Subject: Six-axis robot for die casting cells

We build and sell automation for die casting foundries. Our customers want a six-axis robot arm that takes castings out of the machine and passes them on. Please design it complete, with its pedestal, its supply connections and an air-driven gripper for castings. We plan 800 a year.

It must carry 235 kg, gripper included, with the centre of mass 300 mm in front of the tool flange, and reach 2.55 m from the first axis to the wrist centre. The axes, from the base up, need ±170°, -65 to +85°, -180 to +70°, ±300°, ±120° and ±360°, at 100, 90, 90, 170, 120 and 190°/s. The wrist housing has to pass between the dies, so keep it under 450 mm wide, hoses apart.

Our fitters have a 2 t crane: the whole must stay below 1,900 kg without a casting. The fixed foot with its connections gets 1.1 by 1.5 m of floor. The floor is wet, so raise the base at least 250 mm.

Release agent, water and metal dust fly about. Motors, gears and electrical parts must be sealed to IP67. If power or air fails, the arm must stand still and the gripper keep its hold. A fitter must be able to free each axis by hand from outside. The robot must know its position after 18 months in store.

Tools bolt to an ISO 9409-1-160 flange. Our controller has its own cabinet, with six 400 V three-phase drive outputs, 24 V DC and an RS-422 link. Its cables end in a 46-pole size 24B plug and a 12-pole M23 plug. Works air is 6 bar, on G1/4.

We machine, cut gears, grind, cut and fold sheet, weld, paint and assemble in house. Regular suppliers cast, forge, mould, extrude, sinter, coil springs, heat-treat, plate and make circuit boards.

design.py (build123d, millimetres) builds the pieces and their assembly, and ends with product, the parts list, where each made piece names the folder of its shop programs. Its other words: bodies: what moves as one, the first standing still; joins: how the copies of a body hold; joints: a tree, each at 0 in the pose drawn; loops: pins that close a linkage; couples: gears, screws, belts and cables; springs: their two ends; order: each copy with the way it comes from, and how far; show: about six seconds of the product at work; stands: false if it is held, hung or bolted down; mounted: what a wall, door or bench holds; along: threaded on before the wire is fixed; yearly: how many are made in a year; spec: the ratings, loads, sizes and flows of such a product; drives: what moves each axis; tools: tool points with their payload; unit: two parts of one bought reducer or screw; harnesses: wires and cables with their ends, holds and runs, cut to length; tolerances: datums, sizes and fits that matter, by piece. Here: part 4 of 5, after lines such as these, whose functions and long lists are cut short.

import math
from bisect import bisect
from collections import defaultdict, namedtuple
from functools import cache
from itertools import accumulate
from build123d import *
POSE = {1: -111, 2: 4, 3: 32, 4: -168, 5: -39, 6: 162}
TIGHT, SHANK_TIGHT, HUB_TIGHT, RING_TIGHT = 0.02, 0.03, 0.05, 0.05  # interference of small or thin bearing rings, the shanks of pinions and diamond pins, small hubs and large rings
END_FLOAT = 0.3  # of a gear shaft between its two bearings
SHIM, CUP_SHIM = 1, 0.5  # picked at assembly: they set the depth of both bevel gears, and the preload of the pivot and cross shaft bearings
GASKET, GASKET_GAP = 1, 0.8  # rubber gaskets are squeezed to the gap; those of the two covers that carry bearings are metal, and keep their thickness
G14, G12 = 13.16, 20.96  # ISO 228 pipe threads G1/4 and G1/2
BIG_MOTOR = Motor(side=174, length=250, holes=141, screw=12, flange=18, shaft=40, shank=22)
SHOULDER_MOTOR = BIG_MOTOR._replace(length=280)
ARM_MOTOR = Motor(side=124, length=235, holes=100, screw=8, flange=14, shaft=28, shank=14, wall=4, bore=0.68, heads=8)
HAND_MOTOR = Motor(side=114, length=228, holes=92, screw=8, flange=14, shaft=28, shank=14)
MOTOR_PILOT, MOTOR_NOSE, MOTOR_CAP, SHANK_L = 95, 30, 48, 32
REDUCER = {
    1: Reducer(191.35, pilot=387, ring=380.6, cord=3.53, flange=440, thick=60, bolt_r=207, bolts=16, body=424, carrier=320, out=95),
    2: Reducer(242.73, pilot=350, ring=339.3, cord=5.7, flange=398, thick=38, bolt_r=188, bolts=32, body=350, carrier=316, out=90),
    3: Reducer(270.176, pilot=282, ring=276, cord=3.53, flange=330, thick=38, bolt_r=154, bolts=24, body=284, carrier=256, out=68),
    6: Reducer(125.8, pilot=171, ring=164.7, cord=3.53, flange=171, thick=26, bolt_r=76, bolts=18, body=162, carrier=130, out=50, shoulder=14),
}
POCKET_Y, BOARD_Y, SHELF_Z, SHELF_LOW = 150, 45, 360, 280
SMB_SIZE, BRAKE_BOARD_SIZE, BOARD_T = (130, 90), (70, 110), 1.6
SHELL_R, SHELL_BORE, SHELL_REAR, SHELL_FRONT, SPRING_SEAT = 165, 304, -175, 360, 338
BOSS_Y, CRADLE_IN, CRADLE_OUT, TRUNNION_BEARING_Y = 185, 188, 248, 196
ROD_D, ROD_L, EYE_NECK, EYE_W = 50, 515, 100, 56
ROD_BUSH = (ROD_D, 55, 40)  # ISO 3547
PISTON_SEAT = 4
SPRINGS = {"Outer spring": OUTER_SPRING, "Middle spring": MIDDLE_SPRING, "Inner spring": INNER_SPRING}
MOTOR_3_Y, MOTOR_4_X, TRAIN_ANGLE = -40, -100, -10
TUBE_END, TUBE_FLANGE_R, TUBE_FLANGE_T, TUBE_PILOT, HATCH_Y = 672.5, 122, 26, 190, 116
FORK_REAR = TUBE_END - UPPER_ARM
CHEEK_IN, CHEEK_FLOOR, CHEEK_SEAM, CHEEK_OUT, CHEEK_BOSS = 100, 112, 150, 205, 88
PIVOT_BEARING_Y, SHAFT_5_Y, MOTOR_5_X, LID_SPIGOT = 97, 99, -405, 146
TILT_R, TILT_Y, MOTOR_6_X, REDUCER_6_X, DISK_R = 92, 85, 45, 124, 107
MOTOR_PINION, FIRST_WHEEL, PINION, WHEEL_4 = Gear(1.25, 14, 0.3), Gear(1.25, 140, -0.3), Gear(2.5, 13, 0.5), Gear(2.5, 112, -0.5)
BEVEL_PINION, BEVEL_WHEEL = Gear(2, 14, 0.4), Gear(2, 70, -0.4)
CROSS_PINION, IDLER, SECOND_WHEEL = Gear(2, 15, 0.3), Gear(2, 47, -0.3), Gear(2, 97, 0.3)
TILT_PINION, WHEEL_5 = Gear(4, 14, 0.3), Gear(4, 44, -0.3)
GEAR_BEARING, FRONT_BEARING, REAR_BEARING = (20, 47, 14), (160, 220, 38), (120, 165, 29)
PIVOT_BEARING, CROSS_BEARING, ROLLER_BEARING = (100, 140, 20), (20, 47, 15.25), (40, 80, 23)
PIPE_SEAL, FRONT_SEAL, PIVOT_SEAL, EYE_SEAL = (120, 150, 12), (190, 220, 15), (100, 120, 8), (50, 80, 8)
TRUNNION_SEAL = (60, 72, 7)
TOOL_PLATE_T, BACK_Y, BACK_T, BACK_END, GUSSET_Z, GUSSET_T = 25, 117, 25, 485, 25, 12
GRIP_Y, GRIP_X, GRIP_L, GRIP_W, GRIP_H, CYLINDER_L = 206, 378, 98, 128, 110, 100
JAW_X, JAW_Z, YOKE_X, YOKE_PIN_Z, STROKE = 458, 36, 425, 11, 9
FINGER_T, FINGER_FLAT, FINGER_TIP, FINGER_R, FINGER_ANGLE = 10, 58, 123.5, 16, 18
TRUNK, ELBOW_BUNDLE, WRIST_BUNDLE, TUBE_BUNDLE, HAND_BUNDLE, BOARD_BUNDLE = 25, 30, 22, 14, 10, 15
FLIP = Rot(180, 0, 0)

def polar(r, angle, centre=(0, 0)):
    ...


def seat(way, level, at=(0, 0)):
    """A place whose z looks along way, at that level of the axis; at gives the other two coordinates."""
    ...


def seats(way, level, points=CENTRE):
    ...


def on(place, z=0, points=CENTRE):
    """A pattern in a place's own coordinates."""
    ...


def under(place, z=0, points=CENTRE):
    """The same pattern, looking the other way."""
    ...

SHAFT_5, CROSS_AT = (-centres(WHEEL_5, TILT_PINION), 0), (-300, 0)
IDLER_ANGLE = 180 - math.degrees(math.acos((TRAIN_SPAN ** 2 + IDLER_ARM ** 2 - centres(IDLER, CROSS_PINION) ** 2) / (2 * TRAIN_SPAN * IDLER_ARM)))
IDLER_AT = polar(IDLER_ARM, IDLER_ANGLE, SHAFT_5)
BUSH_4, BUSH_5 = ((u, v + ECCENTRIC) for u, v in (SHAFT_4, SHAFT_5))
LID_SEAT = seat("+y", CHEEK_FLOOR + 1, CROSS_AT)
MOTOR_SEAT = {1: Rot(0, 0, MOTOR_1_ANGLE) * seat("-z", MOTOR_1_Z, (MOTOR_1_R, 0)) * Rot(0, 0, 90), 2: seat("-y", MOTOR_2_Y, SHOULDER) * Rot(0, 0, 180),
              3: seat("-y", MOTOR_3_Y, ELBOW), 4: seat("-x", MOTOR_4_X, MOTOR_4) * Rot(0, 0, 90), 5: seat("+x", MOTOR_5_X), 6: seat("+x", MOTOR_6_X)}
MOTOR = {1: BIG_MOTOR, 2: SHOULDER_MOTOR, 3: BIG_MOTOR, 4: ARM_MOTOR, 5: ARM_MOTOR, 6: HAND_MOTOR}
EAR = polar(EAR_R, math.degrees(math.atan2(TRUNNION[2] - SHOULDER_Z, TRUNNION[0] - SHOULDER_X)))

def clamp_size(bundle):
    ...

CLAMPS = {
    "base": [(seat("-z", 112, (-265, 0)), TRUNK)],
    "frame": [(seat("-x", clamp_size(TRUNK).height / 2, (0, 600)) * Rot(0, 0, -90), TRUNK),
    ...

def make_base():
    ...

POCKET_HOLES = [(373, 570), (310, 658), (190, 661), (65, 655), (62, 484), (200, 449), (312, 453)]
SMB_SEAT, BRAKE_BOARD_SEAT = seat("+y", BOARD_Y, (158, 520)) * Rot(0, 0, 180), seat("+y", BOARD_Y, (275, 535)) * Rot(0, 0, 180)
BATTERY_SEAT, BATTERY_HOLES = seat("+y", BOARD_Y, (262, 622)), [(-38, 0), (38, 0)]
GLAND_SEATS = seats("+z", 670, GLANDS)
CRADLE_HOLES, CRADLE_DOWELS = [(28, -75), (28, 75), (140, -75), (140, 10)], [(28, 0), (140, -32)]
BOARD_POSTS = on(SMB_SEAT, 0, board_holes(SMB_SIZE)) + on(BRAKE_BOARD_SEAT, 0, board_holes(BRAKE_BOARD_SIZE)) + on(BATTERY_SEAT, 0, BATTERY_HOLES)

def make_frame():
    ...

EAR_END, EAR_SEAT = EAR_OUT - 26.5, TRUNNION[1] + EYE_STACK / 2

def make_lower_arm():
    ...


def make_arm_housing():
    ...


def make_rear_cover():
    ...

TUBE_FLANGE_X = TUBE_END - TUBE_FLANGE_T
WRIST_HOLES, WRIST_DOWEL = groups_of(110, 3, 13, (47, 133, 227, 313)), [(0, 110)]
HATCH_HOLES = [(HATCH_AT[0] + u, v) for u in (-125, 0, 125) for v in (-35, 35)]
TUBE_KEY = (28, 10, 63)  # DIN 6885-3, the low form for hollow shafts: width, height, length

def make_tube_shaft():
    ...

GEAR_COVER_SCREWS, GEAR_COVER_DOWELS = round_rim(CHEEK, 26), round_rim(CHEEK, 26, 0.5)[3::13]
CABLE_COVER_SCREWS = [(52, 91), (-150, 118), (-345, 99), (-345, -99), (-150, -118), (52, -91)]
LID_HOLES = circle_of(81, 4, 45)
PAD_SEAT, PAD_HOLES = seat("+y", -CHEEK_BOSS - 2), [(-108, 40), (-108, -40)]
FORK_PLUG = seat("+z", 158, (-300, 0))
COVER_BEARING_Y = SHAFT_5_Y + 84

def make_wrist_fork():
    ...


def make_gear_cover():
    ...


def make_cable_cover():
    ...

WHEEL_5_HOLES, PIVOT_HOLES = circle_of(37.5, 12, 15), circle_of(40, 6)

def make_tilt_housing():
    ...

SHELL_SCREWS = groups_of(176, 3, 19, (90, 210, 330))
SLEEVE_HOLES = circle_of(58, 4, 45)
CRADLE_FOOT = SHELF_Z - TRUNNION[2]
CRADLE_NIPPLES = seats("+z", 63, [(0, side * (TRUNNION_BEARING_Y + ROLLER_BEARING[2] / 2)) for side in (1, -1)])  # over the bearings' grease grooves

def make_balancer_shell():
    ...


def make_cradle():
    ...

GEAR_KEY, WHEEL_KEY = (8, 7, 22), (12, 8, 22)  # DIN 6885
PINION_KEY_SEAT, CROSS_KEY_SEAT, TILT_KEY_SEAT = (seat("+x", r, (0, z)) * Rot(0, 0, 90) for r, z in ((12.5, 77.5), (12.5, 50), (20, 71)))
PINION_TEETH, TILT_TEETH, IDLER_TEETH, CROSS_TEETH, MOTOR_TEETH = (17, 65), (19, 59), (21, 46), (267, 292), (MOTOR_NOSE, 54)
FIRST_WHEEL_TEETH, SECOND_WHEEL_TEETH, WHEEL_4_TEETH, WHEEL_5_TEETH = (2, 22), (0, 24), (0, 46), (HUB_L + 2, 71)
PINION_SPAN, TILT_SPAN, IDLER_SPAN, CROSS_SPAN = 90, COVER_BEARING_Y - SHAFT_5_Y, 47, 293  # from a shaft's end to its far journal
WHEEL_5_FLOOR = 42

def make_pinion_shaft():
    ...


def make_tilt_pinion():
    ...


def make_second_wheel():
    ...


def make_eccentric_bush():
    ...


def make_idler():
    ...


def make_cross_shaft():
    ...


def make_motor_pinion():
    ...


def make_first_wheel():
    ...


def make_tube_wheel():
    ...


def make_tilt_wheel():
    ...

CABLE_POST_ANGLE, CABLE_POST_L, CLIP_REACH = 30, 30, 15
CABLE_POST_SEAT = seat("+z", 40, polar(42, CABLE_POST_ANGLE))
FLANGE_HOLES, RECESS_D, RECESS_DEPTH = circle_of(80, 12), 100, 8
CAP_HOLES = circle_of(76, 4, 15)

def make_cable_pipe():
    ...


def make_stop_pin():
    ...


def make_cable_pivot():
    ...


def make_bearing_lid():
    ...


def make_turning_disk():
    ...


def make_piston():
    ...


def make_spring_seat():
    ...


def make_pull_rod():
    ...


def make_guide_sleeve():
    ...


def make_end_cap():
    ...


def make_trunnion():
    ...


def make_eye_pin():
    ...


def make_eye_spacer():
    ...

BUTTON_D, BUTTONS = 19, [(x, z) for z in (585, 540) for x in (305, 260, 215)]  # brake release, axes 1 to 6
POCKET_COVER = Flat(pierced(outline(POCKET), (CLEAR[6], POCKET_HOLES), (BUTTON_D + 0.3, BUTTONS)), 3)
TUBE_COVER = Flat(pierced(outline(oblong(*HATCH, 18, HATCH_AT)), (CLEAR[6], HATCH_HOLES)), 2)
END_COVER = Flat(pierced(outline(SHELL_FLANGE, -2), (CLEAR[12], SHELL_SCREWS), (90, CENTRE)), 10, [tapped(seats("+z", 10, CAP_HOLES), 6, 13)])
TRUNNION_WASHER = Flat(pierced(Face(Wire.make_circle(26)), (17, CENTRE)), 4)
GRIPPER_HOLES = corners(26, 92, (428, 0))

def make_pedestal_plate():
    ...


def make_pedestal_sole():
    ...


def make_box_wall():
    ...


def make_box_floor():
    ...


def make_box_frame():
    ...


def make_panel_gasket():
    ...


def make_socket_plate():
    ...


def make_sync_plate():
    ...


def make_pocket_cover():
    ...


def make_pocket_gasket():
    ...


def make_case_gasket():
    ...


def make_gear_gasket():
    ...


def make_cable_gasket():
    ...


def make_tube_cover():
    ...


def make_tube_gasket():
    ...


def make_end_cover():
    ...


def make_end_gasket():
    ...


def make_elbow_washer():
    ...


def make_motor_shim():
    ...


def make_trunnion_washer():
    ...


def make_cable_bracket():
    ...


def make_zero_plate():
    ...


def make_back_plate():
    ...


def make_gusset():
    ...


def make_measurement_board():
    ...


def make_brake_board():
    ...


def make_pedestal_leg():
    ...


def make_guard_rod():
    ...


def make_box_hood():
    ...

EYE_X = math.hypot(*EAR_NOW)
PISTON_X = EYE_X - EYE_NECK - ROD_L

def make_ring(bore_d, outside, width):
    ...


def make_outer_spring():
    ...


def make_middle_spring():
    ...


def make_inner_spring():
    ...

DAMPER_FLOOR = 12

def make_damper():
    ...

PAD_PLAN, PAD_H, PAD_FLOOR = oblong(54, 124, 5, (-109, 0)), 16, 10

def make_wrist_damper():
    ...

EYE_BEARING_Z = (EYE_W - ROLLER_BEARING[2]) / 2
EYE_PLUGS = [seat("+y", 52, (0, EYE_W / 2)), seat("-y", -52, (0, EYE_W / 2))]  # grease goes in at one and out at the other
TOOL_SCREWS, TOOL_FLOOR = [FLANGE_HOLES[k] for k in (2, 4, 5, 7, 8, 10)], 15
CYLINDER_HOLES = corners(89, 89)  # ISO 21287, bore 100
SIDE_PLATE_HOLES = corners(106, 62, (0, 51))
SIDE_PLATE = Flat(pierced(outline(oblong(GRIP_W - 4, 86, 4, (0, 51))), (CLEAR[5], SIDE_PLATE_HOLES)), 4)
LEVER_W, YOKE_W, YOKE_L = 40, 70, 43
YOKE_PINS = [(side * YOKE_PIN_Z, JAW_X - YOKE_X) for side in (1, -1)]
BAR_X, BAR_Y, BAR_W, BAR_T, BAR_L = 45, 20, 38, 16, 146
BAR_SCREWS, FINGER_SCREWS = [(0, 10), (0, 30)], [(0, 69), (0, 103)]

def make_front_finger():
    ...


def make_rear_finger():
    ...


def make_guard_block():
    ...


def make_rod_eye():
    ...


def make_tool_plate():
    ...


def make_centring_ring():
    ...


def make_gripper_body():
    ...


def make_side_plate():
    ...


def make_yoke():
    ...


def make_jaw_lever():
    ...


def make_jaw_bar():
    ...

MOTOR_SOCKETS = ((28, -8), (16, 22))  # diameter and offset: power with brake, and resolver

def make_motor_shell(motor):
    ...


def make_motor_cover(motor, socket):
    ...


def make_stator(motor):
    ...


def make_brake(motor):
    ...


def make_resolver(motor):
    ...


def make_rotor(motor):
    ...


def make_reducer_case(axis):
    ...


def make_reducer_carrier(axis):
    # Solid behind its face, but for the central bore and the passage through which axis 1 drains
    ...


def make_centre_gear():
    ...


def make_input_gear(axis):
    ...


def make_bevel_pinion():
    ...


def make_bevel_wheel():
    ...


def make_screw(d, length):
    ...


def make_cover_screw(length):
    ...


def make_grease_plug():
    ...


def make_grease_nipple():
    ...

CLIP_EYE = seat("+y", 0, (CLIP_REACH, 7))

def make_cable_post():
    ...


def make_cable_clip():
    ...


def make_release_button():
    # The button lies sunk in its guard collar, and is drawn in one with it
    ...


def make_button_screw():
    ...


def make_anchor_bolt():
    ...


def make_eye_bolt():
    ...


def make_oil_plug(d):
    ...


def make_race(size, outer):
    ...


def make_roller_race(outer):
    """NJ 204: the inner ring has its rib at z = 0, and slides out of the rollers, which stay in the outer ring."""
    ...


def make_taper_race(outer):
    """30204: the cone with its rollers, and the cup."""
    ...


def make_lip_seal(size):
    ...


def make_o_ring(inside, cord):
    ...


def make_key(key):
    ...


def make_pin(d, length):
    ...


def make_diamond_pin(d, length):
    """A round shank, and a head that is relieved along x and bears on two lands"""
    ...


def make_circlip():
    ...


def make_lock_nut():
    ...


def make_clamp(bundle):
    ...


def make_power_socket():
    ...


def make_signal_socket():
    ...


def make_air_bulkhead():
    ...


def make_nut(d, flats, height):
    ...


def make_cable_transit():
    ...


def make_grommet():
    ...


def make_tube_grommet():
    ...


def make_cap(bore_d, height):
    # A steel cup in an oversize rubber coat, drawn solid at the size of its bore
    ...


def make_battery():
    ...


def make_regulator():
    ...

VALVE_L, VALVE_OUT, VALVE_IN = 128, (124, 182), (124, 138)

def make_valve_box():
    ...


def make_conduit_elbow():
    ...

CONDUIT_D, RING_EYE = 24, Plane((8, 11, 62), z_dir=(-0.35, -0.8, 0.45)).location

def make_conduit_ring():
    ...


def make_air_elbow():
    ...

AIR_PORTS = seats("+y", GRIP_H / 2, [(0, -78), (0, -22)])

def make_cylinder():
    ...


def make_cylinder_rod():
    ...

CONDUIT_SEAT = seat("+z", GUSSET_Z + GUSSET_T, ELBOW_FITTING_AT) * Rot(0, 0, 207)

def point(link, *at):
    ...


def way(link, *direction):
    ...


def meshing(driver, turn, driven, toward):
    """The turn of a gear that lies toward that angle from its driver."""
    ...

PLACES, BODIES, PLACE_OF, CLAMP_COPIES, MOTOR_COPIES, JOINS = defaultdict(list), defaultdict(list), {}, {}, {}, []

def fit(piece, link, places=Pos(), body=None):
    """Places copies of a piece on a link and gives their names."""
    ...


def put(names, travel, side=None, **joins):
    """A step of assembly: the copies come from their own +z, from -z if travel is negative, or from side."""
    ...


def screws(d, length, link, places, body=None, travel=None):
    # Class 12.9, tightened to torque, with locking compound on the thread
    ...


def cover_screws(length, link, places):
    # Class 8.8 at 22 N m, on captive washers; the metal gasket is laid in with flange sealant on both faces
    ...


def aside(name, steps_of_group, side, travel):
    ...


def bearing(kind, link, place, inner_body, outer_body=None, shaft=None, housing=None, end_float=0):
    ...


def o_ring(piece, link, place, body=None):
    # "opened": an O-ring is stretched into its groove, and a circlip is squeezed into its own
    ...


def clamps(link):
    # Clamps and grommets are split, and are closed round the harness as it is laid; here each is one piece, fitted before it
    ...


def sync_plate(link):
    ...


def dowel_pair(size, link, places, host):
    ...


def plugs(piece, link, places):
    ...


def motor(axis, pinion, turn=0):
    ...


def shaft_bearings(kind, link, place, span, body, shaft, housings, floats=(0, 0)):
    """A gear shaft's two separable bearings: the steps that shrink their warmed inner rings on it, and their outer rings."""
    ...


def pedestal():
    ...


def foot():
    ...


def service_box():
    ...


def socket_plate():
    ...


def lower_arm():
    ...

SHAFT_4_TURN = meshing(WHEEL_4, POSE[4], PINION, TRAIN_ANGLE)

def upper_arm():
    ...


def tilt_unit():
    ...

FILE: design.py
def wrist():
    link, left, right, fork = "fork", way("fork", 0, 1, 0), way("fork", 0, -1, 0), "Wrist fork-1"
    shaft_turn = meshing(WHEEL_5, -POSE[5], TILT_PINION, 180)
    idler_turn = meshing(SECOND_WHEEL, shaft_turn, IDLER, IDLER_ANGLE)
    cross_turn = meshing(IDLER, idler_turn, CROSS_PINION, math.degrees(math.atan2(CROSS_AT[1] - IDLER_AT[1], CROSS_AT[0] - IDLER_AT[0])))
    motor_turn = (180 + (180 - cross_turn) * BEVEL_WHEEL.teeth) / BEVEL_PINION.teeth
    shaft = seat("-y", -SHAFT_5_Y, SHAFT_5) * Rot(0, 0, shaft_turn)
    idler = seat("-y", IDLER_SPAN - COVER_BEARING_Y, IDLER_AT) * Rot(0, 0, idler_turn)
    cross = seat("-y", CROSS_SPAN - COVER_BEARING_Y, CROSS_AT) * Rot(0, 0, cross_turn)
    lid, cover, post = LID_SEAT, "Gear cover-1", seat("+y", TILT_Y) * CABLE_POST_SEAT * Rot(0, 0, CABLE_POST_ANGLE)
    bushes = fit("Eccentric bush", link, [seat("-y", -y, BUSH_5) for y in (SHAFT_5_Y, COVER_BEARING_Y)])
    pinion_rings, pinion_races = shaft_bearings("Gear bearing", link, shaft, TILT_SPAN, "shaft 5", "Tilt pinion-1", bushes, (0, END_FLOAT))
    idler_rings, idler_races = shaft_bearings("Gear bearing", link, idler, IDLER_SPAN, "idler", "Idler-1", (fork, cover), (0, END_FLOAT))
    cones, cups = shaft_bearings("Cross bearing", link, cross, CROSS_SPAN, "cross shaft", "Cross shaft-1", ("Bearing lid-1", cover))
    shims = fit("Cup shim", link, under(cross, GEAR_BEARING[2] - CROSS_BEARING[2]) + on(cross, CROSS_SPAN + CROSS_BEARING[2]))
    pinion = [{"put": fit("Tilt pinion", link, shaft, "shaft 5")}, put(fit("Wheel key", link, shaft * TILT_KEY_SEAT, "shaft 5"), 20),
              put(fit("Second wheel", link, on(shaft, TILT_TEETH[1]), "shaft 5"), 50, press="Tilt pinion-1"), *pinion_rings]
    cross_shaft = [{"put": fit("Cross shaft", link, cross, "cross shaft")}, put(fit("Gear key", link, cross * CROSS_KEY_SEAT, "cross shaft"), 20),
                   put(fit("Bevel wheel", link, cross, "cross shaft"), -110, press="Cross shaft-1"), cones[0]]
    bearing_lid = [{"put": fit("Bearing lid", link, lid)}, o_ring("Lid seal", link, on(lid, -8)), put(shims[:1], -20), put(cups[0], -20)]
    gear_cover = [{"put": fit("Gear cover", link)}, put(bushes[1:], -50, press=cover), put(pinion_races[1], -50), put(idler_races[1], -50),
                  put(shims[1:], -50), put(cups[1], -50)]
    group = [{"put": fit("Wrist fork", link)}, put(bushes[:1], 60, press=fork), put(pinion_races[0], -60), put(idler_races[0], -60),
             put(fit("Wrist damper", link, PAD_SEAT), 250, way(link, 0, 0, 1)),
             put(fit("Pad sleeve", link, on(PAD_SEAT, 0, PAD_HOLES)), 20),
             put(fit("Button screw M6x20", link, on(PAD_SEAT, PAD_FLOOR, PAD_HOLES)), 30),
             put(fit("Access cap", link, seats("+y", CHEEK_FLOOR - 8, PAD_HOLES)), 20, press=fork)]
    for side, hub in (("+y", "Cable pivot-1"), ("-y", "Tilt wheel-1")):
        group += [put(fit("Pivot seal", link, under(seat(side, 0), PIVOT_BEARING_Y - 1)), -70, press=fork),
                  put(bearing("Pivot bearing", link, on(seat(side, 0), PIVOT_BEARING_Y), "tilt", shaft=hub, housing=fork), 60)]
    group += [*aside("tilt unit", tilt_unit(), way(link, 1, 0, 0), 350),
              put(fit("Pivot shim", "tilt", seat("+y", PIVOT_BEARING_Y + PIVOT_BEARING[2])), 50),
              put(fit("Cable pivot", "tilt", seat("+y", TILT_Y)), 80), screws(8, 55, "tilt", on(seat("+y", TILT_Y), 40, PIVOT_HOLES)),
              put(fit("Cable post", "tilt", post), 20), put(fit("Cable clip", "tilt", on(post, CABLE_POST_L)), 20), screws(6, 12, "tilt", on(post, CABLE_POST_L + 1.6)),
              put(fit("Tilt wheel", "tilt", seat("-y", -TILT_Y)), 80), screws(12, 60, "tilt", on(seat("-y", -TILT_Y), WHEEL_5_FLOOR, WHEEL_5_HOLES)),
              put(fit("Wheel cap", "tilt", on(seat("-y", -TILT_Y), WHEEL_5_TEETH[1] - 11)), 20, press="Tilt wheel-1"),
              *aside("cross shaft", cross_shaft, left, 350), *aside("bearing lid", bearing_lid, left, 70), screws(6, 16, link, on(lid, 8, LID_HOLES)),
              *aside("shaft 5", pinion, right, 100), *aside("idler", [{"put": fit("Idler", link, idler, "idler")}, *idler_rings], right, 60), cones[1],
              *dowel_pair("8x20", link, seats("-y", 10 - CHEEK_SEAM, GEAR_COVER_DOWELS), fork),
              put(fit("Gear gasket", link, seat("-y", -CHEEK_SEAM)), 50),
              *aside("gear cover", gear_cover, right, 60), cover_screws(30, link, seats("-y", -CHEEK_SEAM - 16, GEAR_COVER_SCREWS)),
              put(fit("Motor shim", link, MOTOR_SEAT[5]), -80), *motor(5, "Bevel pinion", motor_turn), *plugs("Oil plug", link, [FORK_PLUG]), *clamps(link),
              *sync_plate(link), put(fit("Dowel 8x20", link, seats("-x", FORK_REAR + 10, WRIST_DOWEL)), 30, press=fork)]
    bolts = [{"put": fit("Screw M12x50", "tube", seats("-x", TUBE_FLANGE_X, WRIST_HOLES[k:k + 3])), "path": [way(link, -60, 0, 0), way(link, 0, *WRIST_HOLES[k + 1])]}
             for k in range(0, len(WRIST_HOLES), 3)]
    return [*aside("wrist", group, way(link, 1, 0, 0), 220), *bolts]


def balancer():
    link, along = "balancer", way("balancer", 1, 0, 0)
    piston, eye = seat("+x", PISTON_X), seat("-y", EYE_W / 2, (EYE_X, 0))
    pin, end = seat("-y", EAR_SEAT + 15, EAR), seat("+x", SHELL_REAR - GASKET_GAP - END_COVER.thickness)
    cap = end * FLIP * Rot(0, 0, -30)
    rod_eye = [{"put": fit("Rod eye", link, eye, "rod")}, *(put(fit("Grease plug", link, on(eye * place, -0.5), "rod"), 15) for place in EYE_PLUGS),
               put(bearing("Roller bearing", link, on(eye, EYE_BEARING_Z), "lower arm", "rod", housing="Rod eye-1"), 50),
               {"put": fit("Circlip", link, on(eye, EYE_W - EYE_BEARING_Z + 0.05), "rod"), "in_place": "opened"},
               put(fit("Eye seal", link, on(eye, EYE_W - EYE_SEAL[2] - 1), "rod"), 20, press="Rod eye-1"),
               put(fit("Eye seal", link, under(eye, EYE_SEAL[2] + 1), "rod"), 20, press="Rod eye-1"),
               put(fit("Eye spacer", link, on(eye, EYE_W - EYE_BEARING_Z), "lower arm"), 30), put(fit("Eye spacer", link, under(eye, EYE_BEARING_Z), "lower arm"), 30)]
    sleeve = [{"put": fit("Guide sleeve", link, seat("+x", SHELL_FRONT))},
              *(put(fit("Rod bush", link, seat("+x", SHELL_FRONT - depth)), depth + 15, press="Guide sleeve-1") for depth in (188, 60))]
    group = [{"put": fit("Balancer shell", link)},
             *aside("guide sleeve", sleeve, along, 200), screws(8, 20, link, seats("+x", SHELL_FRONT + 10, SLEEVE_HOLES)),
             put(fit("Rod wiper", link, seat("+x", SHELL_FRONT - 18)), 40, press="Guide sleeve-1"),
             put(fit("Spring seat", link, seat("-x", SPRING_SEAT)), 530),
             # A press holds the piston down on the springs until the rod eye is screwed on, and a spindle in the end cover until the eye is pinned.
             *(put(fit(name, link, on(piston, PISTON_SEAT + spring.step)), -530) for name, spring in SPRINGS.items()),
             put(fit("Piston", link, piston, "rod"), -60), put(fit("Pull rod", link, piston, "rod"), -580),
             *aside("rod eye", rod_eye, along, 60),
             put(fit("End gasket", link, seat("+x", SHELL_REAR - (GASKET + GASKET_GAP) / 2)), -20), put(fit("End cover", link, end), -20),
             screws(12, 30, link, under(end, 0, SHELL_SCREWS)), put(fit("End cap", link, cap), 30), screws(6, 12, link, on(cap, 4, CAP_HOLES))]
    order = [*dowel_pair("16x40", "cradle", seats("+z", CRADLE_FOOT - 20, CRADLE_DOWELS), "Frame-1"),
             put(fit("Cradle", "cradle"), 450), screws(16, 60, "cradle", seats("+z", CRADLE_FOOT + 30, CRADLE_HOLES)),
             put(fit("Grease nipple", "cradle", CRADLE_NIPPLES), 15), *aside("balancer", group, way("frame", -0.8, 0, 0.6), 700)]
    for k, side in enumerate(("+y", "-y"), 1):
        place, washer = seat(side, 0), TRUNNION_BEARING_Y + ROLLER_BEARING[2]
        order += [put(fit("Trunnion", link, on(place, BOSS_Y - 8)), 75), put(fit("Trunnion seal", "cradle", on(place, CRADLE_IN)), 65, press="Cradle-1"),
                  put(bearing("Roller bearing", "cradle", on(place, TRUNNION_BEARING_Y), link, shaft=f"Trunnion-{k}", housing="Cradle-1"), 55),
                  {"put": fit("Circlip", "cradle", on(place, washer + 0.05)), "in_place": "opened"},
                  put(fit("Trunnion washer", link, on(place, washer)), 35), screws(16, 70, link, on(place, washer + TRUNNION_WASHER.thickness)),
                  put(fit("Trunnion cap", "cradle", on(place, CRADLE_OUT - 8)), 15, press="Cradle-1")]
    return [*order, put(fit("Eye pin", "lower arm", pin), 250), screws(16, 90, "lower arm", on(pin, 70)),
            put(fit("Pin cap", "lower arm", on(pin, 97)), 15, press="Eye pin-1")]


def boards():
    return [put(fit("Measurement board", "frame", SMB_SEAT), 120), put(fit("Brake board", "frame", BRAKE_BOARD_SEAT), 120), put(fit("Battery", "frame", BATTERY_SEAT), 120),
            screws(4, 10, "frame", [p * Pos(0, 0, BOARD_T) for p in BOARD_POSTS[:8]] + on(BATTERY_SEAT, 3, BATTERY_HOLES))]


def covers():
    proud = (GASKET + GASKET_GAP) / 2
    pocket, hatch = POCKET_Y + GASKET_GAP + POCKET_COVER.thickness, HATCH_Y + GASKET_GAP + TUBE_COVER.thickness
    panel = [{"put": fit("Pocket cover", "frame", seat("-y", pocket))}, put(fit("Release button", "frame", seats("+y", pocket, BUTTONS)), 35),
             put(fit("Button nut", "frame", seats("-y", pocket - POCKET_COVER.thickness, BUTTONS)), 30)]
    return [put(fit("Pocket gasket", "frame", seat("-y", POCKET_Y + proud)), -200), *aside("pocket cover", panel, way("frame", 0, 1, 0), 200),
            screws(6, 16, "frame", seats("+y", pocket, POCKET_HOLES)),
            put(fit("Tube gasket", "tube", seat("-y", HATCH_Y + proud)), -60), put(fit("Tube cover", "tube", seat("-y", hatch)), -60),
            screws(6, 12, "tube", seats("+y", hatch, HATCH_HOLES)),
            put(fit("Cable gasket", "fork", seat("-y", CHEEK_SEAM + proud)), -60), put(fit("Cable cover", "fork"), 60, way("fork", 0, 1, 0)),
            screws(8, 30, "fork", seats("+y", CHEEK_SEAM + 16, CABLE_COVER_SCREWS))]


def gripper():
    link, tip = "gripper", way("tool", 1, 0, 0)
    bracket = [{"put": fit("Tool plate", "tool", seat("+x", 0))},
               *(put(fit("Gusset", "tool", Pos(0, 0, z)), travel, weld="Tool plate-1") for z, travel in ((GUSSET_Z, 80), (-GUSSET_Z - GUSSET_T, -80))),
               put(fit("Back plate", "tool", seat("-y", BACK_Y + BACK_T)), -30, weld=["Gusset-1", "Gusset-2"]),
               put(fit("Centring ring", "tool", seat("+x", 0)), -20, press="Tool plate-1")]
    yoke, pins = Pos(0, 0, YOKE_X - GRIP_X), seats("+x", -YOKE_W / 2, YOKE_PINS)
    group = [{"put": fit("Gripper body", link)}, put(fit("Cylinder", link) + fit("Cylinder rod", link, body="yoke"), -60),
             screws(8, 100, link, seats("-z", 9 - CYLINDER_L, CYLINDER_HOLES)), put(fit("Air elbow", link, AIR_PORTS), 20),
             *aside("yoke", [{"put": fit("Yoke", link, yoke, "yoke")}, screws(12, 25, link, on(yoke, 7), "yoke", 70),
                             put(fit("Dowel 10x70", link, [yoke * p for p in pins], "yoke"), 80, press="Yoke-1")], tip, 90)]
    for side, name, finger in ((1, "front jaw", "Front finger"), (-1, "rear jaw", "Rear finger")):
        bar = Pos(JAW_X + BAR_X, GRIP_Y - LEVER_W / 2, side * (JAW_Z + BAR_Y + BAR_T / 2) - BAR_T / 2)
        outer, inner = (on, under)[::side]
        level = lambda z: BAR_T / 2 + side * (z + BAR_T / 2)
        jaw = [{"put": fit("Jaw lever", "tool", seat("-y" if side > 0 else "+y", GRIP_Y + side * LEVER_W / 2, (JAW_X, side * JAW_Z)), name)},
               put(fit("Jaw bar", "tool", bar, name), 20 * side), screws(8, 40, "tool", inner(bar, level(-BAR_T - 28), BAR_SCREWS), name),
               put(fit(finger, "tool", outer(bar, level(0)), name), 60), screws(10, 25, "tool", outer(bar, level(FINGER_T), FINGER_SCREWS), name)]
        group += [*aside(name, jaw, way("tool", 0, 0, side), 80),
                  put(fit("Dowel 12x120", link, seat("+x", -60, (side * JAW_Z, JAW_X - GRIP_X))), -130, press="Gripper body-1")]
    for side, facing_way in ((1, "+y"), (-1, "-y")):
        out = side * (GRIP_H / 2 + SIDE_PLATE.thickness)
        group += [put(fit("Side plate", link, seat("-y", max(out, side * GRIP_H / 2))), 100, way("tool", 0, -1, 0)), screws(5, 10, link, seats(facing_way, out, SIDE_PLATE_HOLES))]
    return [put(fit("Dowel 12x20", "tool", seat("+x", -10, FLANGE_HOLES[0])), 20, press="Turning disk-1"),
            *aside("bracket", bracket, tip, 30), screws(12, 30, "tool", seats("+x", TOOL_FLOOR, TOOL_SCREWS)), put(fit("Conduit elbow", "tool", CONDUIT_SEAT), 200),
            *aside("gripper", group, way("tool", 0, 1, 0), 30), screws(10, 40, "tool", seats("-y", BACK_Y, GRIPPER_HOLES))]


ORDER = [
    *pedestal(), *foot(), *service_box(), *lower_arm(), *upper_arm(), *wrist(), *balancer(),
    *(step for axis in (1, 2, 3) for step in motor(axis, f"Reducer {axis} input gear")),
    *motor(4, "Motor pinion", -90 - meshing(FIRST_WHEEL, SHAFT_4_TURN, MOTOR_PINION, TRAIN_ANGLE)),
    *boards(), put(fit("Grommet", "frame", GLAND_SEATS), 30), *socket_plate(), *covers(), *gripper(),
]


# ---------------------------------------------------------------- Wiring and air
# The controller stands in a cabinet of its own; it fuses every supply, and its stop buttons and contactors cut the drives and the brake release.
# Power socket:  six drive outputs, 400 V three-phase: 10 A to motors 1 and 3, 13 A to motor 2, 7 A to motors 4 and 5, and 4 A to motor 6;
#                24 V, 3.5 A and the release line to the brake board; 24 V, 0.1 A to each coil of the gripper's valve, which stays as it is without them.
# Signal socket: 24 V, 0.2 A and RS-422 to the measurement board, which reads the six resolvers; a 7.2 V battery backs it up.
# Motors:        each has a 630 V power plug for phases, earth, brake and thermistor, and a signal plug of its own for the resolver's screened cable.
#                The phases are single cores in sleeves, which bear the twist of axes 1 and 4 (380 degrees a metre); at axis 5 a clip turns it into bending.
# Thermistors:   the six PTCs lie in one loop from the power socket; the controller stops the drives when a winding runs hot or the loop opens.
# Brake board:   one output for each spring-applied brake, and for each a guarded release button on the outside of the pocket's cover.
#                In a power cut the release battery's own plug feeds 24 V to contacts 25, 26 and 28 of the power socket, and leaves the release line dead.
# Earth:         a core to each motor, whose bare flange earths its link, and a lead to the base's own screw.
# Air:           6 bar from the works' line to the regulator, and on through bulkhead, arm and valve to both ends of the gripper's cylinder.

MOTOR_AMPS = {1: 10, 2: 13, 3: 10, 4: 7, 5: 7, 6: 4}
BRAKE_AMPS = {1: 0.7, 2: 0.7, 3: 0.7, 4: 0.5, 5: 0.5, 6: 0.4}
POWER_CORE = {BIG_MOTOR: "2.5 mm2 flex", SHOULDER_MOTOR: "4 mm2 flex", ARM_MOTOR: "1.5 mm2 flex", HAND_MOTOR: "0.75 mm2 PTFE"}
RESOLVER_VOLTS, RESOLVER_OHMS = 4, 200  # of a primary at the carrier's frequency
THERMISTOR_LOOP = ["power.32", *(f"motor {k}.{pin}" for k in MOTOR for pin in (7, 8)), "power.33"]


def end(copy, by, place, **more):
    """A termination at a place in the copy's own coordinates; it leaves along that place's z."""
    frame = Plane(PLACE_OF[copy] * place)
    return {"on": copy, "by": by, "at": tuple(frame.origin), "out": tuple(frame.z_dir), "row": tuple(frame.x_dir), **more}


def motor_plugs(axis):
    """The power plug and the resolver's plug."""
    size, kinds, more = MOTOR[axis], ("M23 8", "M12 8"), {"keyed": f"insert coded for axis {axis}"}
    if axis == 5:  # here the plugs sit on the motor
        copy, places, more = "Arm motor end cover-1", [seat("-z", -size.length - 6, (0, v)) for _, v in MOTOR_SOCKETS], {"after": "@motor 5"}
    elif axis == 6:
        copy, places, kinds = "Hand motor shell-1", [seat("+x", size.side / 2, (v, -MOTOR_6_X)) for v in (-10, 13)], ("M17 8", "M12 8")
    else:
        copy, places = MOTOR_COPIES[axis]["cover"], [seat("+x", size.side / 2 + 12, (v, MOTOR_CAP / 2 - size.length)) for _, v in MOTOR_SOCKETS]
    return {f"{name} {axis}": end(copy, kind, place, **more) for name, kind, place in zip(("motor", "resolver"), kinds, places)}


def hold(copy, place):
    frame = Plane(PLACE_OF[copy] * place)
    return {"by": copy, "at": tuple(frame.origin), "along": tuple(frame.z_dir)}


def clamp(link, k=0):
    return hold(CLAMP_COPIES[link][k], seat("+x", 0, (0, clamp_size(CLAMPS[link][k][1]).height / 2)))


def breakout(link, at, along):
    return {"at": point(link, *at), "along": way(link, *along)}


def led(link, *points):
    return [point(link, *p) for p in points]


def tied(*run):
    return {"via": list(run), "cover": "ties"}


def sleeved(*run):
    return {"via": list(run), "cover": "sleeve"}


def in_conduit(bore_d, *run):
    return {"via": list(run), "cover": f"conduit {bore_d}"}


def to_motor(axis, start, lengths, *points):
    """The two last runs to a motor, side by side."""
    return [sleeved(start, lengths[0], *points, f"motor {axis}"), [start, lengths[1], *points, f"resolver {axis}"]]


def cable(kind, d, start, finish, *cores):
    return {"kind": kind, "d": d, "from": start, "to": finish, **({"cores": [[net, str(a), str(b), *more] for net, a, b, *more in cores]} if cores else {})}


def resolver_nets(k):
    bridge = "A" if k < 4 else "B"
    return f"EXCP{bridge}", f"EXCN{bridge}", f"SIN{k}", "GND", f"COS{k}", "GND"


def motor_wires(k):
    """Phases and earth of one axis."""
    cores = [*((f"{phase}{k}", colour, MOTOR_AMPS[k]) for phase, colour in zip("UVW", ("black", "brown", "grey"))), ("PE", "green-yellow")]
    return [[net, f"power.{4 * k - 4 + n}", f"motor {k}.{n}", f"{POWER_CORE[MOTOR[k]]} 600 V {colour}", *amps] for n, (net, colour, *amps) in enumerate(cores, 1)]


def motor_cables(k):
    """Brake and resolver of one axis."""
    windings = zip(resolver_nets(k), ("white", "brown", "green", "yellow", "grey", "pink"))
    return [cable("2x0.25 robot cable", 4.2, "brakes", f"motor {k}", (f"BRAKE{k}", k + 6, 5, "brown", BRAKE_AMPS[k]), ("GND", k, 6, "blue", BRAKE_AMPS[k])),
            cable("6x0.14 screened robot cable, twisted pairs", 5, "resolvers 1-3" if k < 4 else "resolvers 4-6", f"resolver {k}",
                  *((net, (k - 1) % 3 * 6 + n, n, colour, RESOLVER_VOLTS / RESOLVER_OHMS) for n, (net, colour) in enumerate(windings, 1)))]


def cheek_point(r, turn, y):
    """A point of the loop in the cable cheek, so many degrees on from the post."""
    return point("tilt", *(seat("+y", y) * Pos(*polar(r, CABLE_POST_ANGLE + turn))).position)


ARM_HARNESS = {
    "name": "Arm harness", "after": "Grommet-1",
    "ends": {
        "power": end("Power socket-1", "ferrule", seat("-z", -16), pitch=3.5),
        "signal": end("Signal socket-1", "solder", seat("-z", -16), pitch=3),
        "air": end("Air bulkhead-1", "fitting", seat("-z", -16)),
        "serial": {"board": "Measurement board-1", "ref": "J1"},
        "resolvers 1-3": {"board": "Measurement board-1", "ref": "J2", "keyed": "coding rib at pin 1"},
        "resolvers 4-6": {"board": "Measurement board-1", "ref": "J3", "keyed": "coding rib at pin 9"},
        "release": {"board": "Brake board-1", "ref": "J1"},
        "brakes": {"board": "Brake board-1", "ref": "J2"},
        **{name: plug for k in MOTOR for name, plug in motor_plugs(k).items()},
        "valve air": end("Valve box-1", "fitting", seat("+z", VALVE_L + 20, VALVE_IN) * Pos(0, 5)),
        "valve coil": end("Valve box-1", "lead", seat("+z", VALVE_L + 20, VALVE_IN) * Pos(0, -6)),
    },
    "holds": {
        "box": hold("Cable transit-1", Pos(0, 0, -2)), "base": clamp("base"), "riser": clamp("frame"),
        "crown": breakout("frame", (0, 80, 730), (0, 1, 0)), "side": clamp("frame", 1),
        "left gland": hold("Grommet-1", Pos(0, 0, -9)), "right gland": hold("Grommet-2", Pos(0, 0, -9)),
        "shoulder": clamp("lower arm"), "elbow": clamp("lower arm", 1), "bracket": clamp("bracket"), "barrel": clamp("bracket", 1),
        "flank": breakout("arm housing", (270, 200, -60), (0, 0, 1)), "tube": clamp("tube"), "cheek": clamp("fork"),
        "lug": clamp("arm housing"), "rear": clamp("rear cover"),
        "post": hold("Cable clip-1", CLIP_EYE),
    },
    "runs": [
        tied("power", 300, "box"), ["signal", 340, "box"], ["air", 400, "box"], sleeved("box", 135, "base"),
        sleeved("base", 865, *led("base", (-120, 0, 90), (-25, 0, 140), (0, 0, 250), (0, 0, 450)), "riser"),
        sleeved("riser", 185, *led("frame", (0, 12, 690)), "crown"),
        *to_motor(1, "crown", (425, 475), *led("frame", (30, 200, 770), (60, 310, 730), (20, 290, 672))),
        *to_motor(2, "crown", (365, 395), *led("frame", (15, 230, 750), (80, 325, 778))),
        tied("crown", 345, *led("frame", (30, 170, 760), (90, 160, 790), (110, 115, 730)), "left gland"),
        tied("crown", 420, *led("frame", (45, 205, 735), (135, 190, 765), (170, 115, 725)), "right gland"),
        ["left gland", 200, "serial"], ["left gland", 230, "resolvers 1-3"], ["left gland", 210, "resolvers 4-6"],
        ["right gland", 155, "release"], ["right gland", 200, "brakes"],
        sleeved("crown", 555, *led("frame", (25, 185, 660), (35, 250, 520), (70, 275, 390)), "side"),
        sleeved("side", 1010, *led("frame", (290, 130, 335), (370, 20, 340), (380, -71, 390), (380, -206, 500), (360, -322, 600), (335, -320, 720)), "shoulder"),
        sleeved("shoulder", 870, *led("lower arm", (30, -286, 170), (60, -310, 400), (15, -340, 600), (-15, -415, 740)), "elbow"),
        in_conduit(23, "elbow", 830, *led("lower arm", (20, -440, 980)), *led("arm housing", (170, -440, -60), (210, -410, 80), (255, -320, 170)), "bracket"),
        in_conduit(23, "bracket", 130, "barrel"),
        in_conduit(23, "barrel", 455, *led("arm housing", (275, 15, 175), (275, 105, 130), (270, 175, 47)), "flank"),
        ["barrel", 415, *led("arm housing", (260, 10, 205), (180, 110, 175)), "valve air"],
        ["barrel", 400, *led("arm housing", (250, 10, 195), (170, 105, 160)), "valve coil"],
        *to_motor(3, "flank", (220, 240), *led("arm housing", (250, 195, -170))),
        *to_motor(4, "flank", (450, 475), *led("arm housing", (255, 215, -240), (175, 240, -295), (115, 248, -240))),
        in_conduit(16, "elbow", 795, *led("lower arm", (0, -440, 980)), *led("arm housing", (125, -425, -65), (170, -370, 45), (215, -240, 88)), "lug"),
        in_conduit(16, "lug", 1190, *led("arm housing", (244, -45, 150), (246, 40, 152), (240, 135, 95), (225, 215, -5), (190, 290, -115), (60, 305, -170),
                                      (-170, 305, -175), (-262, 305, -115)), "rear"),
        sleeved("rear", 1260, *led("arm housing", (-330, 170, 45), (-450, 110, 35), (-480, 35, 10), (-420, 0, 0), (-200, 0, 0), (100, 0, 0)), "tube"),
        *to_motor(5, "tube", (60, 90)),
        sleeved("tube", 488, *led("tube", (440, 38, 0), (495, 75, 0), (660, 74, 0)), *led("fork", (-452, 74, 0), (-430, 102, 0), (-400, 129, 0)), "cheek"),
        sleeved("post", 640, cheek_point(72, -40, 160), cheek_point(84, -80, 155), *led("fork", (-90, 150, 50), (-140, 150, -50), (-220, 145, -75), (-290, 138, -20)), "cheek"),
        *to_motor(6, "post", (150, 150), cheek_point(45, 50, 163), cheek_point(18, 100, 140)),
    ],
    "wires": [
        *(wire for k in MOTOR for wire in motor_wires(k)),
        *([net, f"power.{24 + n}", f"release.{n}", f"0.75 mm2 flex {colour}", amps]
          for n, (net, colour, amps) in enumerate((("+24V", "red", 3.5), ("GND", "blue", 1.8), ("RELEASE", "white", 3.5), ("GND", "blue", 1.8)), 1)),
        *([f"PTC{n}", a, b, "0.25 mm2 PTFE 600 V violet", 0.002] for n, (a, b) in enumerate(zip(THERMISTOR_LOOP[::2], THERMISTOR_LOOP[1::2]))),
    ],
    "cables": [
        *(entry for k in MOTOR for entry in motor_cables(k)),
        cable("6x0.14 screened robot cable, twisted pairs", 5, "signal", "serial",
              *((net, n, n, colour, 0.2) for n, (net, colour) in
                enumerate(zip(("+24V", "GND", "TXP", "TXN", "RXP", "RXN"), ("white", "brown", "green", "yellow", "grey", "pink")), 1))),
        cable("3x0.25 robot cable", 4.5, "power", "valve coil", ("GRIP", 29, 1, "brown", 0.1), ("GND", 30, 2, "blue", 0.1), ("OPEN", 31, 3, "black", 0.1)),
        cable("black PU hose 8x5", 8, "air", "valve air"),
    ],
}


def line(name, start, finish, route, kind, d, *cores, count=1, cover=None, **more):
    """A harness of one run."""
    return {"name": name, "ends": {"a": start, "b": finish}, "runs": [{"via": ["a", *route, "b"], **({"cover": cover} if cover else {})}],
            "cables": [cable(kind, d, "a", "b", *cores)] * count, **more}

HARNESSES = [
    ARM_HARNESS,
    {"name": "Earth lead", "after": "Grommet-1", "runs": [["socket", 360, "screw"]], "wires": [["PE", "socket.1", "screw.1", "2.5 mm2 green-yellow"]],
     "ends": {"socket": end("Power socket-1", "ferrule", seat("-z", -16, (-50, 13))),
              "screw": end("Earth screw-1", "ring M6", Plane((0, 0, -1), x_dir=(0, 0, 1), z_dir=(0, -1, 0)).location)}},
    line("Battery lead", end("Battery-1", "lead", seat("-x", -32, (0, 22))), {"board": "Measurement board-1", "ref": "J4"}, [180], "2x0.25 cable", 4,
         ("VBAT", 1, 1, "red", 0.0002), ("GND", 2, 2, "black", 0.0002), after="Grommet-1"),
    {"name": "Button leads", "after": "Grommet-1",
     "ends": {"board": {"board": "Brake board-1", "ref": "J3"},
              **{f"button {k}": end(f"Release button-{k}", "JST PH 2", seat("-z", -26), keyed=f"sleeve marked {k}") for k in MOTOR}},
     "runs": [{"via": ["board", 170, f"button {k}"], "cover": "twisted"} for k in MOTOR],
     "wires": [[net, f"board.{2 * k - 2 + n}", f"button {k}.{n}", f"AWG24 {colour}", 0.01]
               for k in MOTOR for n, net, colour in ((1, f"KEY{k}", "white"), (2, "GND", "blue"))]},
    line("Supply hose", end("Air regulator-1", "fitting", seat("-y", -22, (50, 27))), end("Air bulkhead-1", "fitting", seat("+z", 20)),
         [795, *led("base", (-503, -297, -16), (-579, -297, -74), (-697, -295, -81), (-807, -270, 2), (-834, -230, 99), (-790, -203, 158))], "grey PU hose 8x5", 8),
    # The conduit has one ring, and a belly deep enough to wind round the wrist at the ends of its ranges
    line("Gripper conduit", end("Valve box-1", "fitting", seat("+z", VALVE_L + 20, VALVE_OUT)), end("Conduit elbow-1", "fitting", seat("+x", 52, (0, 23))),
         [410, *led("arm housing", (170, 85, 215), (280, -5, 210)), "ring",
          2550, *led("arm housing", (440, -120, 55), (530, -165, -90), (630, -215, -270), (790, -240, -360), (980, -240, -320), (1130, -235, -200), (1270, -235, -100)),
          *led("tool", (26, -320, 70), (117, -351, 70), (247, -296, 70), (203, -107, 70), (205, -10, 66))],
         "grey rubber hose 12x6", CONDUIT_D / 2, count=2, cover="grey braid", holds={"ring": hold("Conduit ring-1", RING_EYE)}),
    *(line(f"Cylinder hose {k}", end("Conduit elbow-1", "fitting", Rot(0, 0, -75) * seat("+x", 9, (0, level))), end(f"Air elbow-{k}", "fitting", seat("+x", 24, (0, 18))),
           [length, *led("tool", *points)], "PTFE hose 8x6", 9, cover="grey braid")
      for k, level, length, points in ((1, -104, 490, [(200, 150, -60), (176, 242, 10), (256, 310, 65)]),
                                       (2, -119, 450, [(245, 150, -75), (226, 224, 10), (310, 300, 70)]))),
]


# ---------------------------------------------------------------- Assembly

def copies(piece, shape):
    return [place * shape for place in PLACES[piece]]


if __name__ == "__main__":
    assembly = Compound(children=[
        *copies("Pedestal plate", make_pedestal_plate()),  # Pedestal plate
        *copies("Pedestal leg", make_pedestal_leg()),  # Pedestal leg
        *copies("Pedestal sole", make_pedestal_sole()),  # Pedestal sole
        *copies("Frame", make_frame()),  # Frame
        *copies("Pipe seal", make_lip_seal(PIPE_SEAL)),  # Pipe seal
        *copies("Reducer 1 case", make_reducer_case(1)),  # Reducer 1 case
        *copies("Reducer 1 carrier", make_reducer_carrier(1)),  # Reducer 1 carrier
        *copies("Reducer 1 centre gear", make_centre_gear()),  # Reducer 1 centre gear
        *copies("Reducer 1 seal", make_o_ring(REDUCER[1].ring, REDUCER[1].cord)),  # Reducer 1 seal
        *copies("Cable pipe", make_cable_pipe()),  # Cable pipe
        *copies("Pipe foot seal", make_o_ring(120.5, 3)),  # Pipe foot seal
        *copies("Stop pin", make_stop_pin()),  # Stop pin
        *copies("Base", make_base()),  # Base
        *copies("Drain seal", make_o_ring(23, 3.6)),  # Drain seal
        *copies("Sync plate", make_sync_plate()),  # Sync plate
        *copies("Cable clamp 25", make_clamp(TRUNK)),  # Cable clamp 25
        *copies("Cable clamp 30", make_clamp(ELBOW_BUNDLE)),  # Cable clamp 30
        *copies("Cable clamp 22", make_clamp(WRIST_BUNDLE)),  # Cable clamp 22
        *copies("Cable clamp 14", make_clamp(TUBE_BUNDLE)),  # Cable clamp 14
        *copies("Cable clamp 10", make_clamp(HAND_BUNDLE)),  # Cable clamp 10
        *copies("Oil plug", make_oil_plug(G12)),  # Oil plug
        *copies("Anchor washer", make_ring(25, 44, 4)),  # Anchor washer
        *copies("Anchor bolt", make_anchor_bolt()),  # Anchor bolt
        *copies("Eye bolt", make_eye_bolt()),  # Eye bolt
        *copies("Box hood", make_box_hood()),  # Box hood
        *copies("Box wall", make_box_wall()),  # Box wall
        *copies("Box floor", make_box_floor()),  # Box floor
        *copies("Box frame", make_box_frame()),  # Box frame
        *copies("Cable transit", make_cable_transit()),  # Cable transit
        *copies("Panel gasket", make_panel_gasket()),  # Panel gasket
        *copies("Air regulator", make_regulator()),  # Air regulator
        *copies("Socket plate", make_socket_plate()),  # Socket plate
        *copies("Power socket", make_power_socket()),  # Power socket
        *copies("Signal socket", make_signal_socket()),  # Signal socket
        *copies("Air bulkhead", make_air_bulkhead()),  # Air bulkhead
        *copies("Bulkhead nut", make_nut(G14, 19, 5)),  # Bulkhead nut
        *copies("Earth screw", make_screw(6, 12)),  # Earth screw
        *copies("Guard block", make_guard_block()),  # Guard block
        *copies("Guard rod", make_guard_rod()),  # Guard rod
        *copies("Lower arm", make_lower_arm()),  # Lower arm
        *copies("Damper", make_damper()),  # Damper
        *copies("Damper sleeve", make_ring(8.2, 10, DAMPER_FLOOR)),  # Damper sleeve
        *copies("Reducer 2 case", make_reducer_case(2)),  # Reducer 2 case
        *copies("Reducer 2 carrier", make_reducer_carrier(2)),  # Reducer 2 carrier
        *copies("Reducer 2 seal", make_o_ring(REDUCER[2].ring, REDUCER[2].cord)),  # Reducer 2 seal
        *copies("Rear cover", make_rear_cover()),  # Rear cover
        *copies("Eccentric bush", make_eccentric_bush()),  # Eccentric bush
        *copies("Cover screw M8x50", make_cover_screw(50)),  # Cover screw M8x50
        *copies("Cover screw M8x30", make_cover_screw(30)),  # Cover screw M8x30
        *copies("Gear bearing inner ring", make_roller_race(outer=False)),  # Gear bearing inner ring
        *copies("Gear bearing outer ring", make_roller_race(outer=True)),  # Gear bearing outer ring
        *copies("Pivot seal", make_lip_seal(PIVOT_SEAL)),  # Pivot seal
        *copies("Arm housing", make_arm_housing()),  # Arm housing
        *copies("Front bearing inner ring", make_race(FRONT_BEARING, outer=False)),  # Front bearing inner ring
        *copies("Front bearing outer ring", make_race(FRONT_BEARING, outer=True)),  # Front bearing outer ring
        *copies("Front seal", make_lip_seal(FRONT_SEAL)),  # Front seal
        *copies("Tube shaft", make_tube_shaft()),  # Tube shaft
        *copies("Rear bearing inner ring", make_race(REAR_BEARING, outer=False)),  # Rear bearing inner ring
        *copies("Rear bearing outer ring", make_race(REAR_BEARING, outer=True)),  # Rear bearing outer ring
        *copies("Tube key", make_key(TUBE_KEY)),  # Tube key
        *copies("Pinion shaft", make_pinion_shaft()),  # Pinion shaft
        *copies("Gear key", make_key(GEAR_KEY)),  # Gear key
        *copies("First wheel", make_first_wheel()),  # First wheel
        *copies("Tube wheel", make_tube_wheel()),  # Tube wheel
        *copies("Lock nut", make_lock_nut()),  # Lock nut
        *copies("Dowel 8x20", make_pin(8, 20)),  # Dowel 8x20
        *copies("Diamond pin 8x20", make_diamond_pin(8, 20)),  # Diamond pin 8x20
        *copies("Diamond pin 12x20", make_diamond_pin(12, 20)),  # Diamond pin 12x20
        *copies("Case gasket", make_case_gasket()),  # Case gasket
        *copies("Tube grommet", make_tube_grommet()),  # Tube grommet
        *copies("Reducer 3 case", make_reducer_case(3)),  # Reducer 3 case
        *copies("Reducer 3 carrier", make_reducer_carrier(3)),  # Reducer 3 carrier
        *copies("Reducer 3 seal", make_o_ring(REDUCER[3].ring, REDUCER[3].cord)),  # Reducer 3 seal
        *copies("Cable bracket", make_cable_bracket()),  # Cable bracket
        *copies("Conduit ring", make_conduit_ring()),  # Conduit ring
        *copies("Valve box", make_valve_box()),  # Valve box
        *copies("Elbow washer", make_elbow_washer()),  # Elbow washer
        *copies("Cross shaft", make_cross_shaft()),  # Cross shaft
        *copies("Cross bearing inner ring", make_taper_race(outer=False)),  # Cross bearing inner ring
        *copies("Cross bearing outer ring", make_taper_race(outer=True)),  # Cross bearing outer ring
        *copies("Cup shim", make_ring(37, 46.8, CUP_SHIM)),  # Cup shim
        *copies("Tilt pinion", make_tilt_pinion()),  # Tilt pinion
        *copies("Wheel key", make_key(WHEEL_KEY)),  # Wheel key
        *copies("Second wheel", make_second_wheel()),  # Second wheel
        *copies("Bevel wheel", make_bevel_wheel()),  # Bevel wheel
        *copies("Bearing lid", make_bearing_lid()),  # Bearing lid
        *copies("Lid seal", make_o_ring(140.5, 3)),  # Lid seal
        *copies("Gear cover", make_gear_cover()),  # Gear cover
        *copies("Wrist fork", make_wrist_fork()),  # Wrist fork
        *copies("Wrist damper", make_wrist_damper()),  # Wrist damper
        *copies("Pad sleeve", make_ring(6.2, 8, PAD_FLOOR)),  # Pad sleeve
        *copies("Button screw M6x20", make_button_screw()),  # Button screw M6x20
        *copies("Access cap", make_cap(12, 6)),  # Access cap
        *copies("Pivot bearing inner ring", make_race(PIVOT_BEARING, outer=False)),  # Pivot bearing inner ring
        *copies("Pivot bearing outer ring", make_race(PIVOT_BEARING, outer=True)),  # Pivot bearing outer ring
        *copies("Tilt housing", make_tilt_housing()),  # Tilt housing
        *copies("Reducer 6 case", make_reducer_case(6)),  # Reducer 6 case
        *copies("Reducer 6 carrier", make_reducer_carrier(6)),  # Reducer 6 carrier
        *copies("Bonded seal", make_ring(8.7, 13, 1)),  # Bonded seal
        *copies("Reducer 6 seal", make_o_ring(REDUCER[6].ring, REDUCER[6].cord)),  # Reducer 6 seal
        *copies("Turning disk", make_turning_disk()),  # Turning disk
        *copies("Hand motor shell", make_motor_shell(HAND_MOTOR)),  # Hand motor shell
        *copies("Hand motor stator", make_stator(HAND_MOTOR)),  # Hand motor stator
        *copies("Hand motor brake", make_brake(HAND_MOTOR)),  # Hand motor brake
        *copies("Hand motor resolver", make_resolver(HAND_MOTOR)),  # Hand motor resolver
        *copies("Hand motor cover", make_motor_cover(HAND_MOTOR, "duct")),  # Hand motor cover
        *copies("Hand motor rotor", make_rotor(HAND_MOTOR)),  # Hand motor rotor
        *copies("Motor seal", make_o_ring(89.5, 3)),  # Motor seal
        *copies("Reducer 6 input gear", make_input_gear(6)),  # Reducer 6 input gear
        *copies("Small oil plug", make_oil_plug(G14)),  # Small oil plug
        *copies("Zero plate", make_zero_plate()),  # Zero plate
        *copies("Pivot shim", make_ring(100.2, 120, SHIM)),  # Pivot shim
        *copies("Cable pivot", make_cable_pivot()),  # Cable pivot
        *copies("Cable post", make_cable_post()),  # Cable post
        *copies("Cable clip", make_cable_clip()),  # Cable clip
        *copies("Tilt wheel", make_tilt_wheel()),  # Tilt wheel
        *copies("Wheel cap", make_cap(95, 10)),  # Wheel cap
        *copies("Idler", make_idler()),  # Idler
        *copies("Gear gasket", make_gear_gasket()),  # Gear gasket
        *copies("Motor shim", make_motor_shim()),  # Motor shim
        *copies("Arm motor shell", make_motor_shell(ARM_MOTOR)),  # Arm motor shell
        *copies("Arm motor stator", make_stator(ARM_MOTOR)),  # Arm motor stator
        *copies("Arm motor brake", make_brake(ARM_MOTOR)),  # Arm motor brake
        *copies("Arm motor resolver", make_resolver(ARM_MOTOR)),  # Arm motor resolver
        *copies("Arm motor end cover", make_motor_cover(ARM_MOTOR, "end")),  # Arm motor end cover
        *copies("Arm motor rotor", make_rotor(ARM_MOTOR)),  # Arm motor rotor
        *copies("Bevel pinion", make_bevel_pinion()),  # Bevel pinion
        *copies("Rod eye", make_rod_eye()),  # Rod eye
        *copies("Roller bearing inner ring", make_race(ROLLER_BEARING, outer=False)),  # Roller bearing inner ring
        *copies("Roller bearing outer ring", make_race(ROLLER_BEARING, outer=True)),  # Roller bearing outer ring
        *copies("Circlip", make_circlip()),  # Circlip
        *copies("Eye seal", make_lip_seal(EYE_SEAL)),  # Eye seal
        *copies("Eye spacer", make_eye_spacer()),  # Eye spacer
        *copies("Balancer shell", make_balancer_shell()),  # Balancer shell
        *copies("Guide sleeve", make_guide_sleeve()),  # Guide sleeve
        *copies("Rod bush", make_ring(ROD_BUSH[0], ROD_BUSH[1] + TIGHT, ROD_BUSH[2])),  # Rod bush
        *copies("Spring seat", make_spring_seat()),  # Spring seat
        *copies("Grease plug", make_grease_plug()),  # Grease plug
        *copies("Rod wiper", make_lip_seal(EYE_SEAL)),  # Rod wiper
        *copies("Outer spring", make_outer_spring()),  # Outer spring
        *copies("Middle spring", make_middle_spring()),  # Middle spring
        *copies("Inner spring", make_inner_spring()),  # Inner spring
        *copies("Piston", make_piston()),  # Piston
        *copies("Pull rod", make_pull_rod()),  # Pull rod
        *copies("End gasket", make_end_gasket()),  # End gasket
        *copies("End cover", make_end_cover()),  # End cover
        *copies("End cap", make_end_cap()),  # End cap
        *copies("Dowel 16x40", make_pin(16, 40)),  # Dowel 16x40
        *copies("Diamond pin 16x40", make_diamond_pin(16, 40)),  # Diamond pin 16x40
        *copies("Cradle", make_cradle()),  # Cradle
        *copies("Trunnion", make_trunnion()),  # Trunnion
        *copies("Trunnion seal", make_lip_seal(TRUNNION_SEAL)),  # Trunnion seal
        *copies("Grease nipple", make_grease_nipple()),  # Grease nipple
        *copies("Trunnion washer", make_trunnion_washer()),  # Trunnion washer
        *copies("Trunnion cap", make_cap(80, 8)),  # Trunnion cap
        *copies("Eye pin", make_eye_pin()),  # Eye pin
        *copies("Pin cap", make_cap(26, 6)),  # Pin cap
        *copies("Big motor shell", make_motor_shell(BIG_MOTOR)),  # Big motor shell
        *copies("Big motor stator", make_stator(BIG_MOTOR)),  # Big motor stator
        *copies("Big motor brake", make_brake(BIG_MOTOR)),  # Big motor brake
        *copies("Big motor resolver", make_resolver(BIG_MOTOR)),  # Big motor resolver
        *copies("Big motor cover", make_motor_cover(BIG_MOTOR, "side")),  # Big motor cover
        *copies("Big motor rotor", make_rotor(BIG_MOTOR)),  # Big motor rotor
        *copies("Shoulder motor shell", make_motor_shell(SHOULDER_MOTOR)),  # Shoulder motor shell
        *copies("Shoulder motor stator", make_stator(SHOULDER_MOTOR)),  # Shoulder motor stator
        *copies("Shoulder motor brake", make_brake(SHOULDER_MOTOR)),  # Shoulder motor brake
        *copies("Shoulder motor resolver", make_resolver(SHOULDER_MOTOR)),  # Shoulder motor resolver
        *copies("Shoulder motor cover", make_motor_cover(SHOULDER_MOTOR, "side")),  # Shoulder motor cover
        *copies("Shoulder motor rotor", make_rotor(SHOULDER_MOTOR)),  # Shoulder motor rotor
        *copies("Reducer 1 input gear", make_input_gear(1)),  # Reducer 1 input gear
        *copies("Reducer 2 input gear", make_input_gear(2)),  # Reducer 2 input gear
        *copies("Reducer 3 input gear", make_input_gear(3)),  # Reducer 3 input gear
        *copies("Arm motor cover", make_motor_cover(ARM_MOTOR, "side")),  # Arm motor cover
        *copies("Motor pinion", make_motor_pinion()),  # Motor pinion
        *copies("Measurement board", make_measurement_board()),  # Measurement board
        *copies("Brake board", make_brake_board()),  # Brake board
        *copies("Battery", make_battery()),  # Battery
        *copies("Grommet", make_grommet()),  # Grommet
        *copies("Pocket gasket", make_pocket_gasket()),  # Pocket gasket
        *copies("Pocket cover", make_pocket_cover()),  # Pocket cover
        *copies("Release button", make_release_button()),  # Release button
        *copies("Button nut", make_nut(BUTTON_D, 22, 3)),  # Button nut
        *copies("Tube gasket", make_tube_gasket()),  # Tube gasket
        *copies("Tube cover", make_tube_cover()),  # Tube cover
        *copies("Cable gasket", make_cable_gasket()),  # Cable gasket
        *copies("Cable cover", make_cable_cover()),  # Cable cover
        *copies("Tool plate", make_tool_plate()),  # Tool plate
        *copies("Back plate", make_back_plate()),  # Back plate
        *copies("Gusset", make_gusset()),  # Gusset
        *copies("Centring ring", make_centring_ring()),  # Centring ring
        *copies("Gripper body", make_gripper_body()),  # Gripper body
        *copies("Cylinder", make_cylinder()),  # Cylinder
        *copies("Cylinder rod", make_cylinder_rod()),  # Cylinder rod
        *copies("Air elbow", make_air_elbow()),  # Air elbow
        *copies("Yoke", make_yoke()),  # Yoke
        *copies("Dowel 10x70", make_pin(10, 70)),  # Dowel 10x70
        *copies("Jaw lever", make_jaw_lever()),  # Jaw lever
        *copies("Jaw bar", make_jaw_bar()),  # Jaw bar
        *copies("Front finger", make_front_finger()),  # Front finger
        *copies("Dowel 12x120", make_pin(12, 120)),  # Dowel 12x120
        *copies("Rear finger", make_rear_finger()),  # Rear finger
        *copies("Side plate", make_side_plate()),  # Side plate
        *copies("Dowel 12x20", make_pin(12, 20)),  # Dowel 12x20
        *copies("Conduit elbow", make_conduit_elbow()),  # Conduit elbow
        *copies("Screw M4x8", make_screw(4, 8)),  # Screw M4x8
        *copies("Screw M4x10", make_screw(4, 10)),  # Screw M4x10
        *copies("Screw M5x10", make_screw(5, 10)),  # Screw M5x10
        *copies("Screw M6x12", make_screw(6, 12)),  # Screw M6x12
        *copies("Screw M6x16", make_screw(6, 16)),  # Screw M6x16
        *copies("Screw M6x35", make_screw(6, 35)),  # Screw M6x35
        *copies("Screw M6x45", make_screw(6, 45)),  # Screw M6x45
        *copies("Screw M6x50", make_screw(6, 50)),  # Screw M6x50
        *copies("Screw M8x20", make_screw(8, 20)),  # Screw M8x20
        *copies("Screw M8x25", make_screw(8, 25)),  # Screw M8x25
        *copies("Screw M8x30", make_screw(8, 30)),  # Screw M8x30
        *copies("Screw M8x40", make_screw(8, 40)),  # Screw M8x40
        *copies("Screw M8x45", make_screw(8, 45)),  # Screw M8x45
        *copies("Screw M8x55", make_screw(8, 55)),  # Screw M8x55
        *copies("Screw M8x100", make_screw(8, 100)),  # Screw M8x100
        *copies("Screw M10x20", make_screw(10, 20)),  # Screw M10x20
        *copies("Screw M10x25", make_screw(10, 25)),  # Screw M10x25
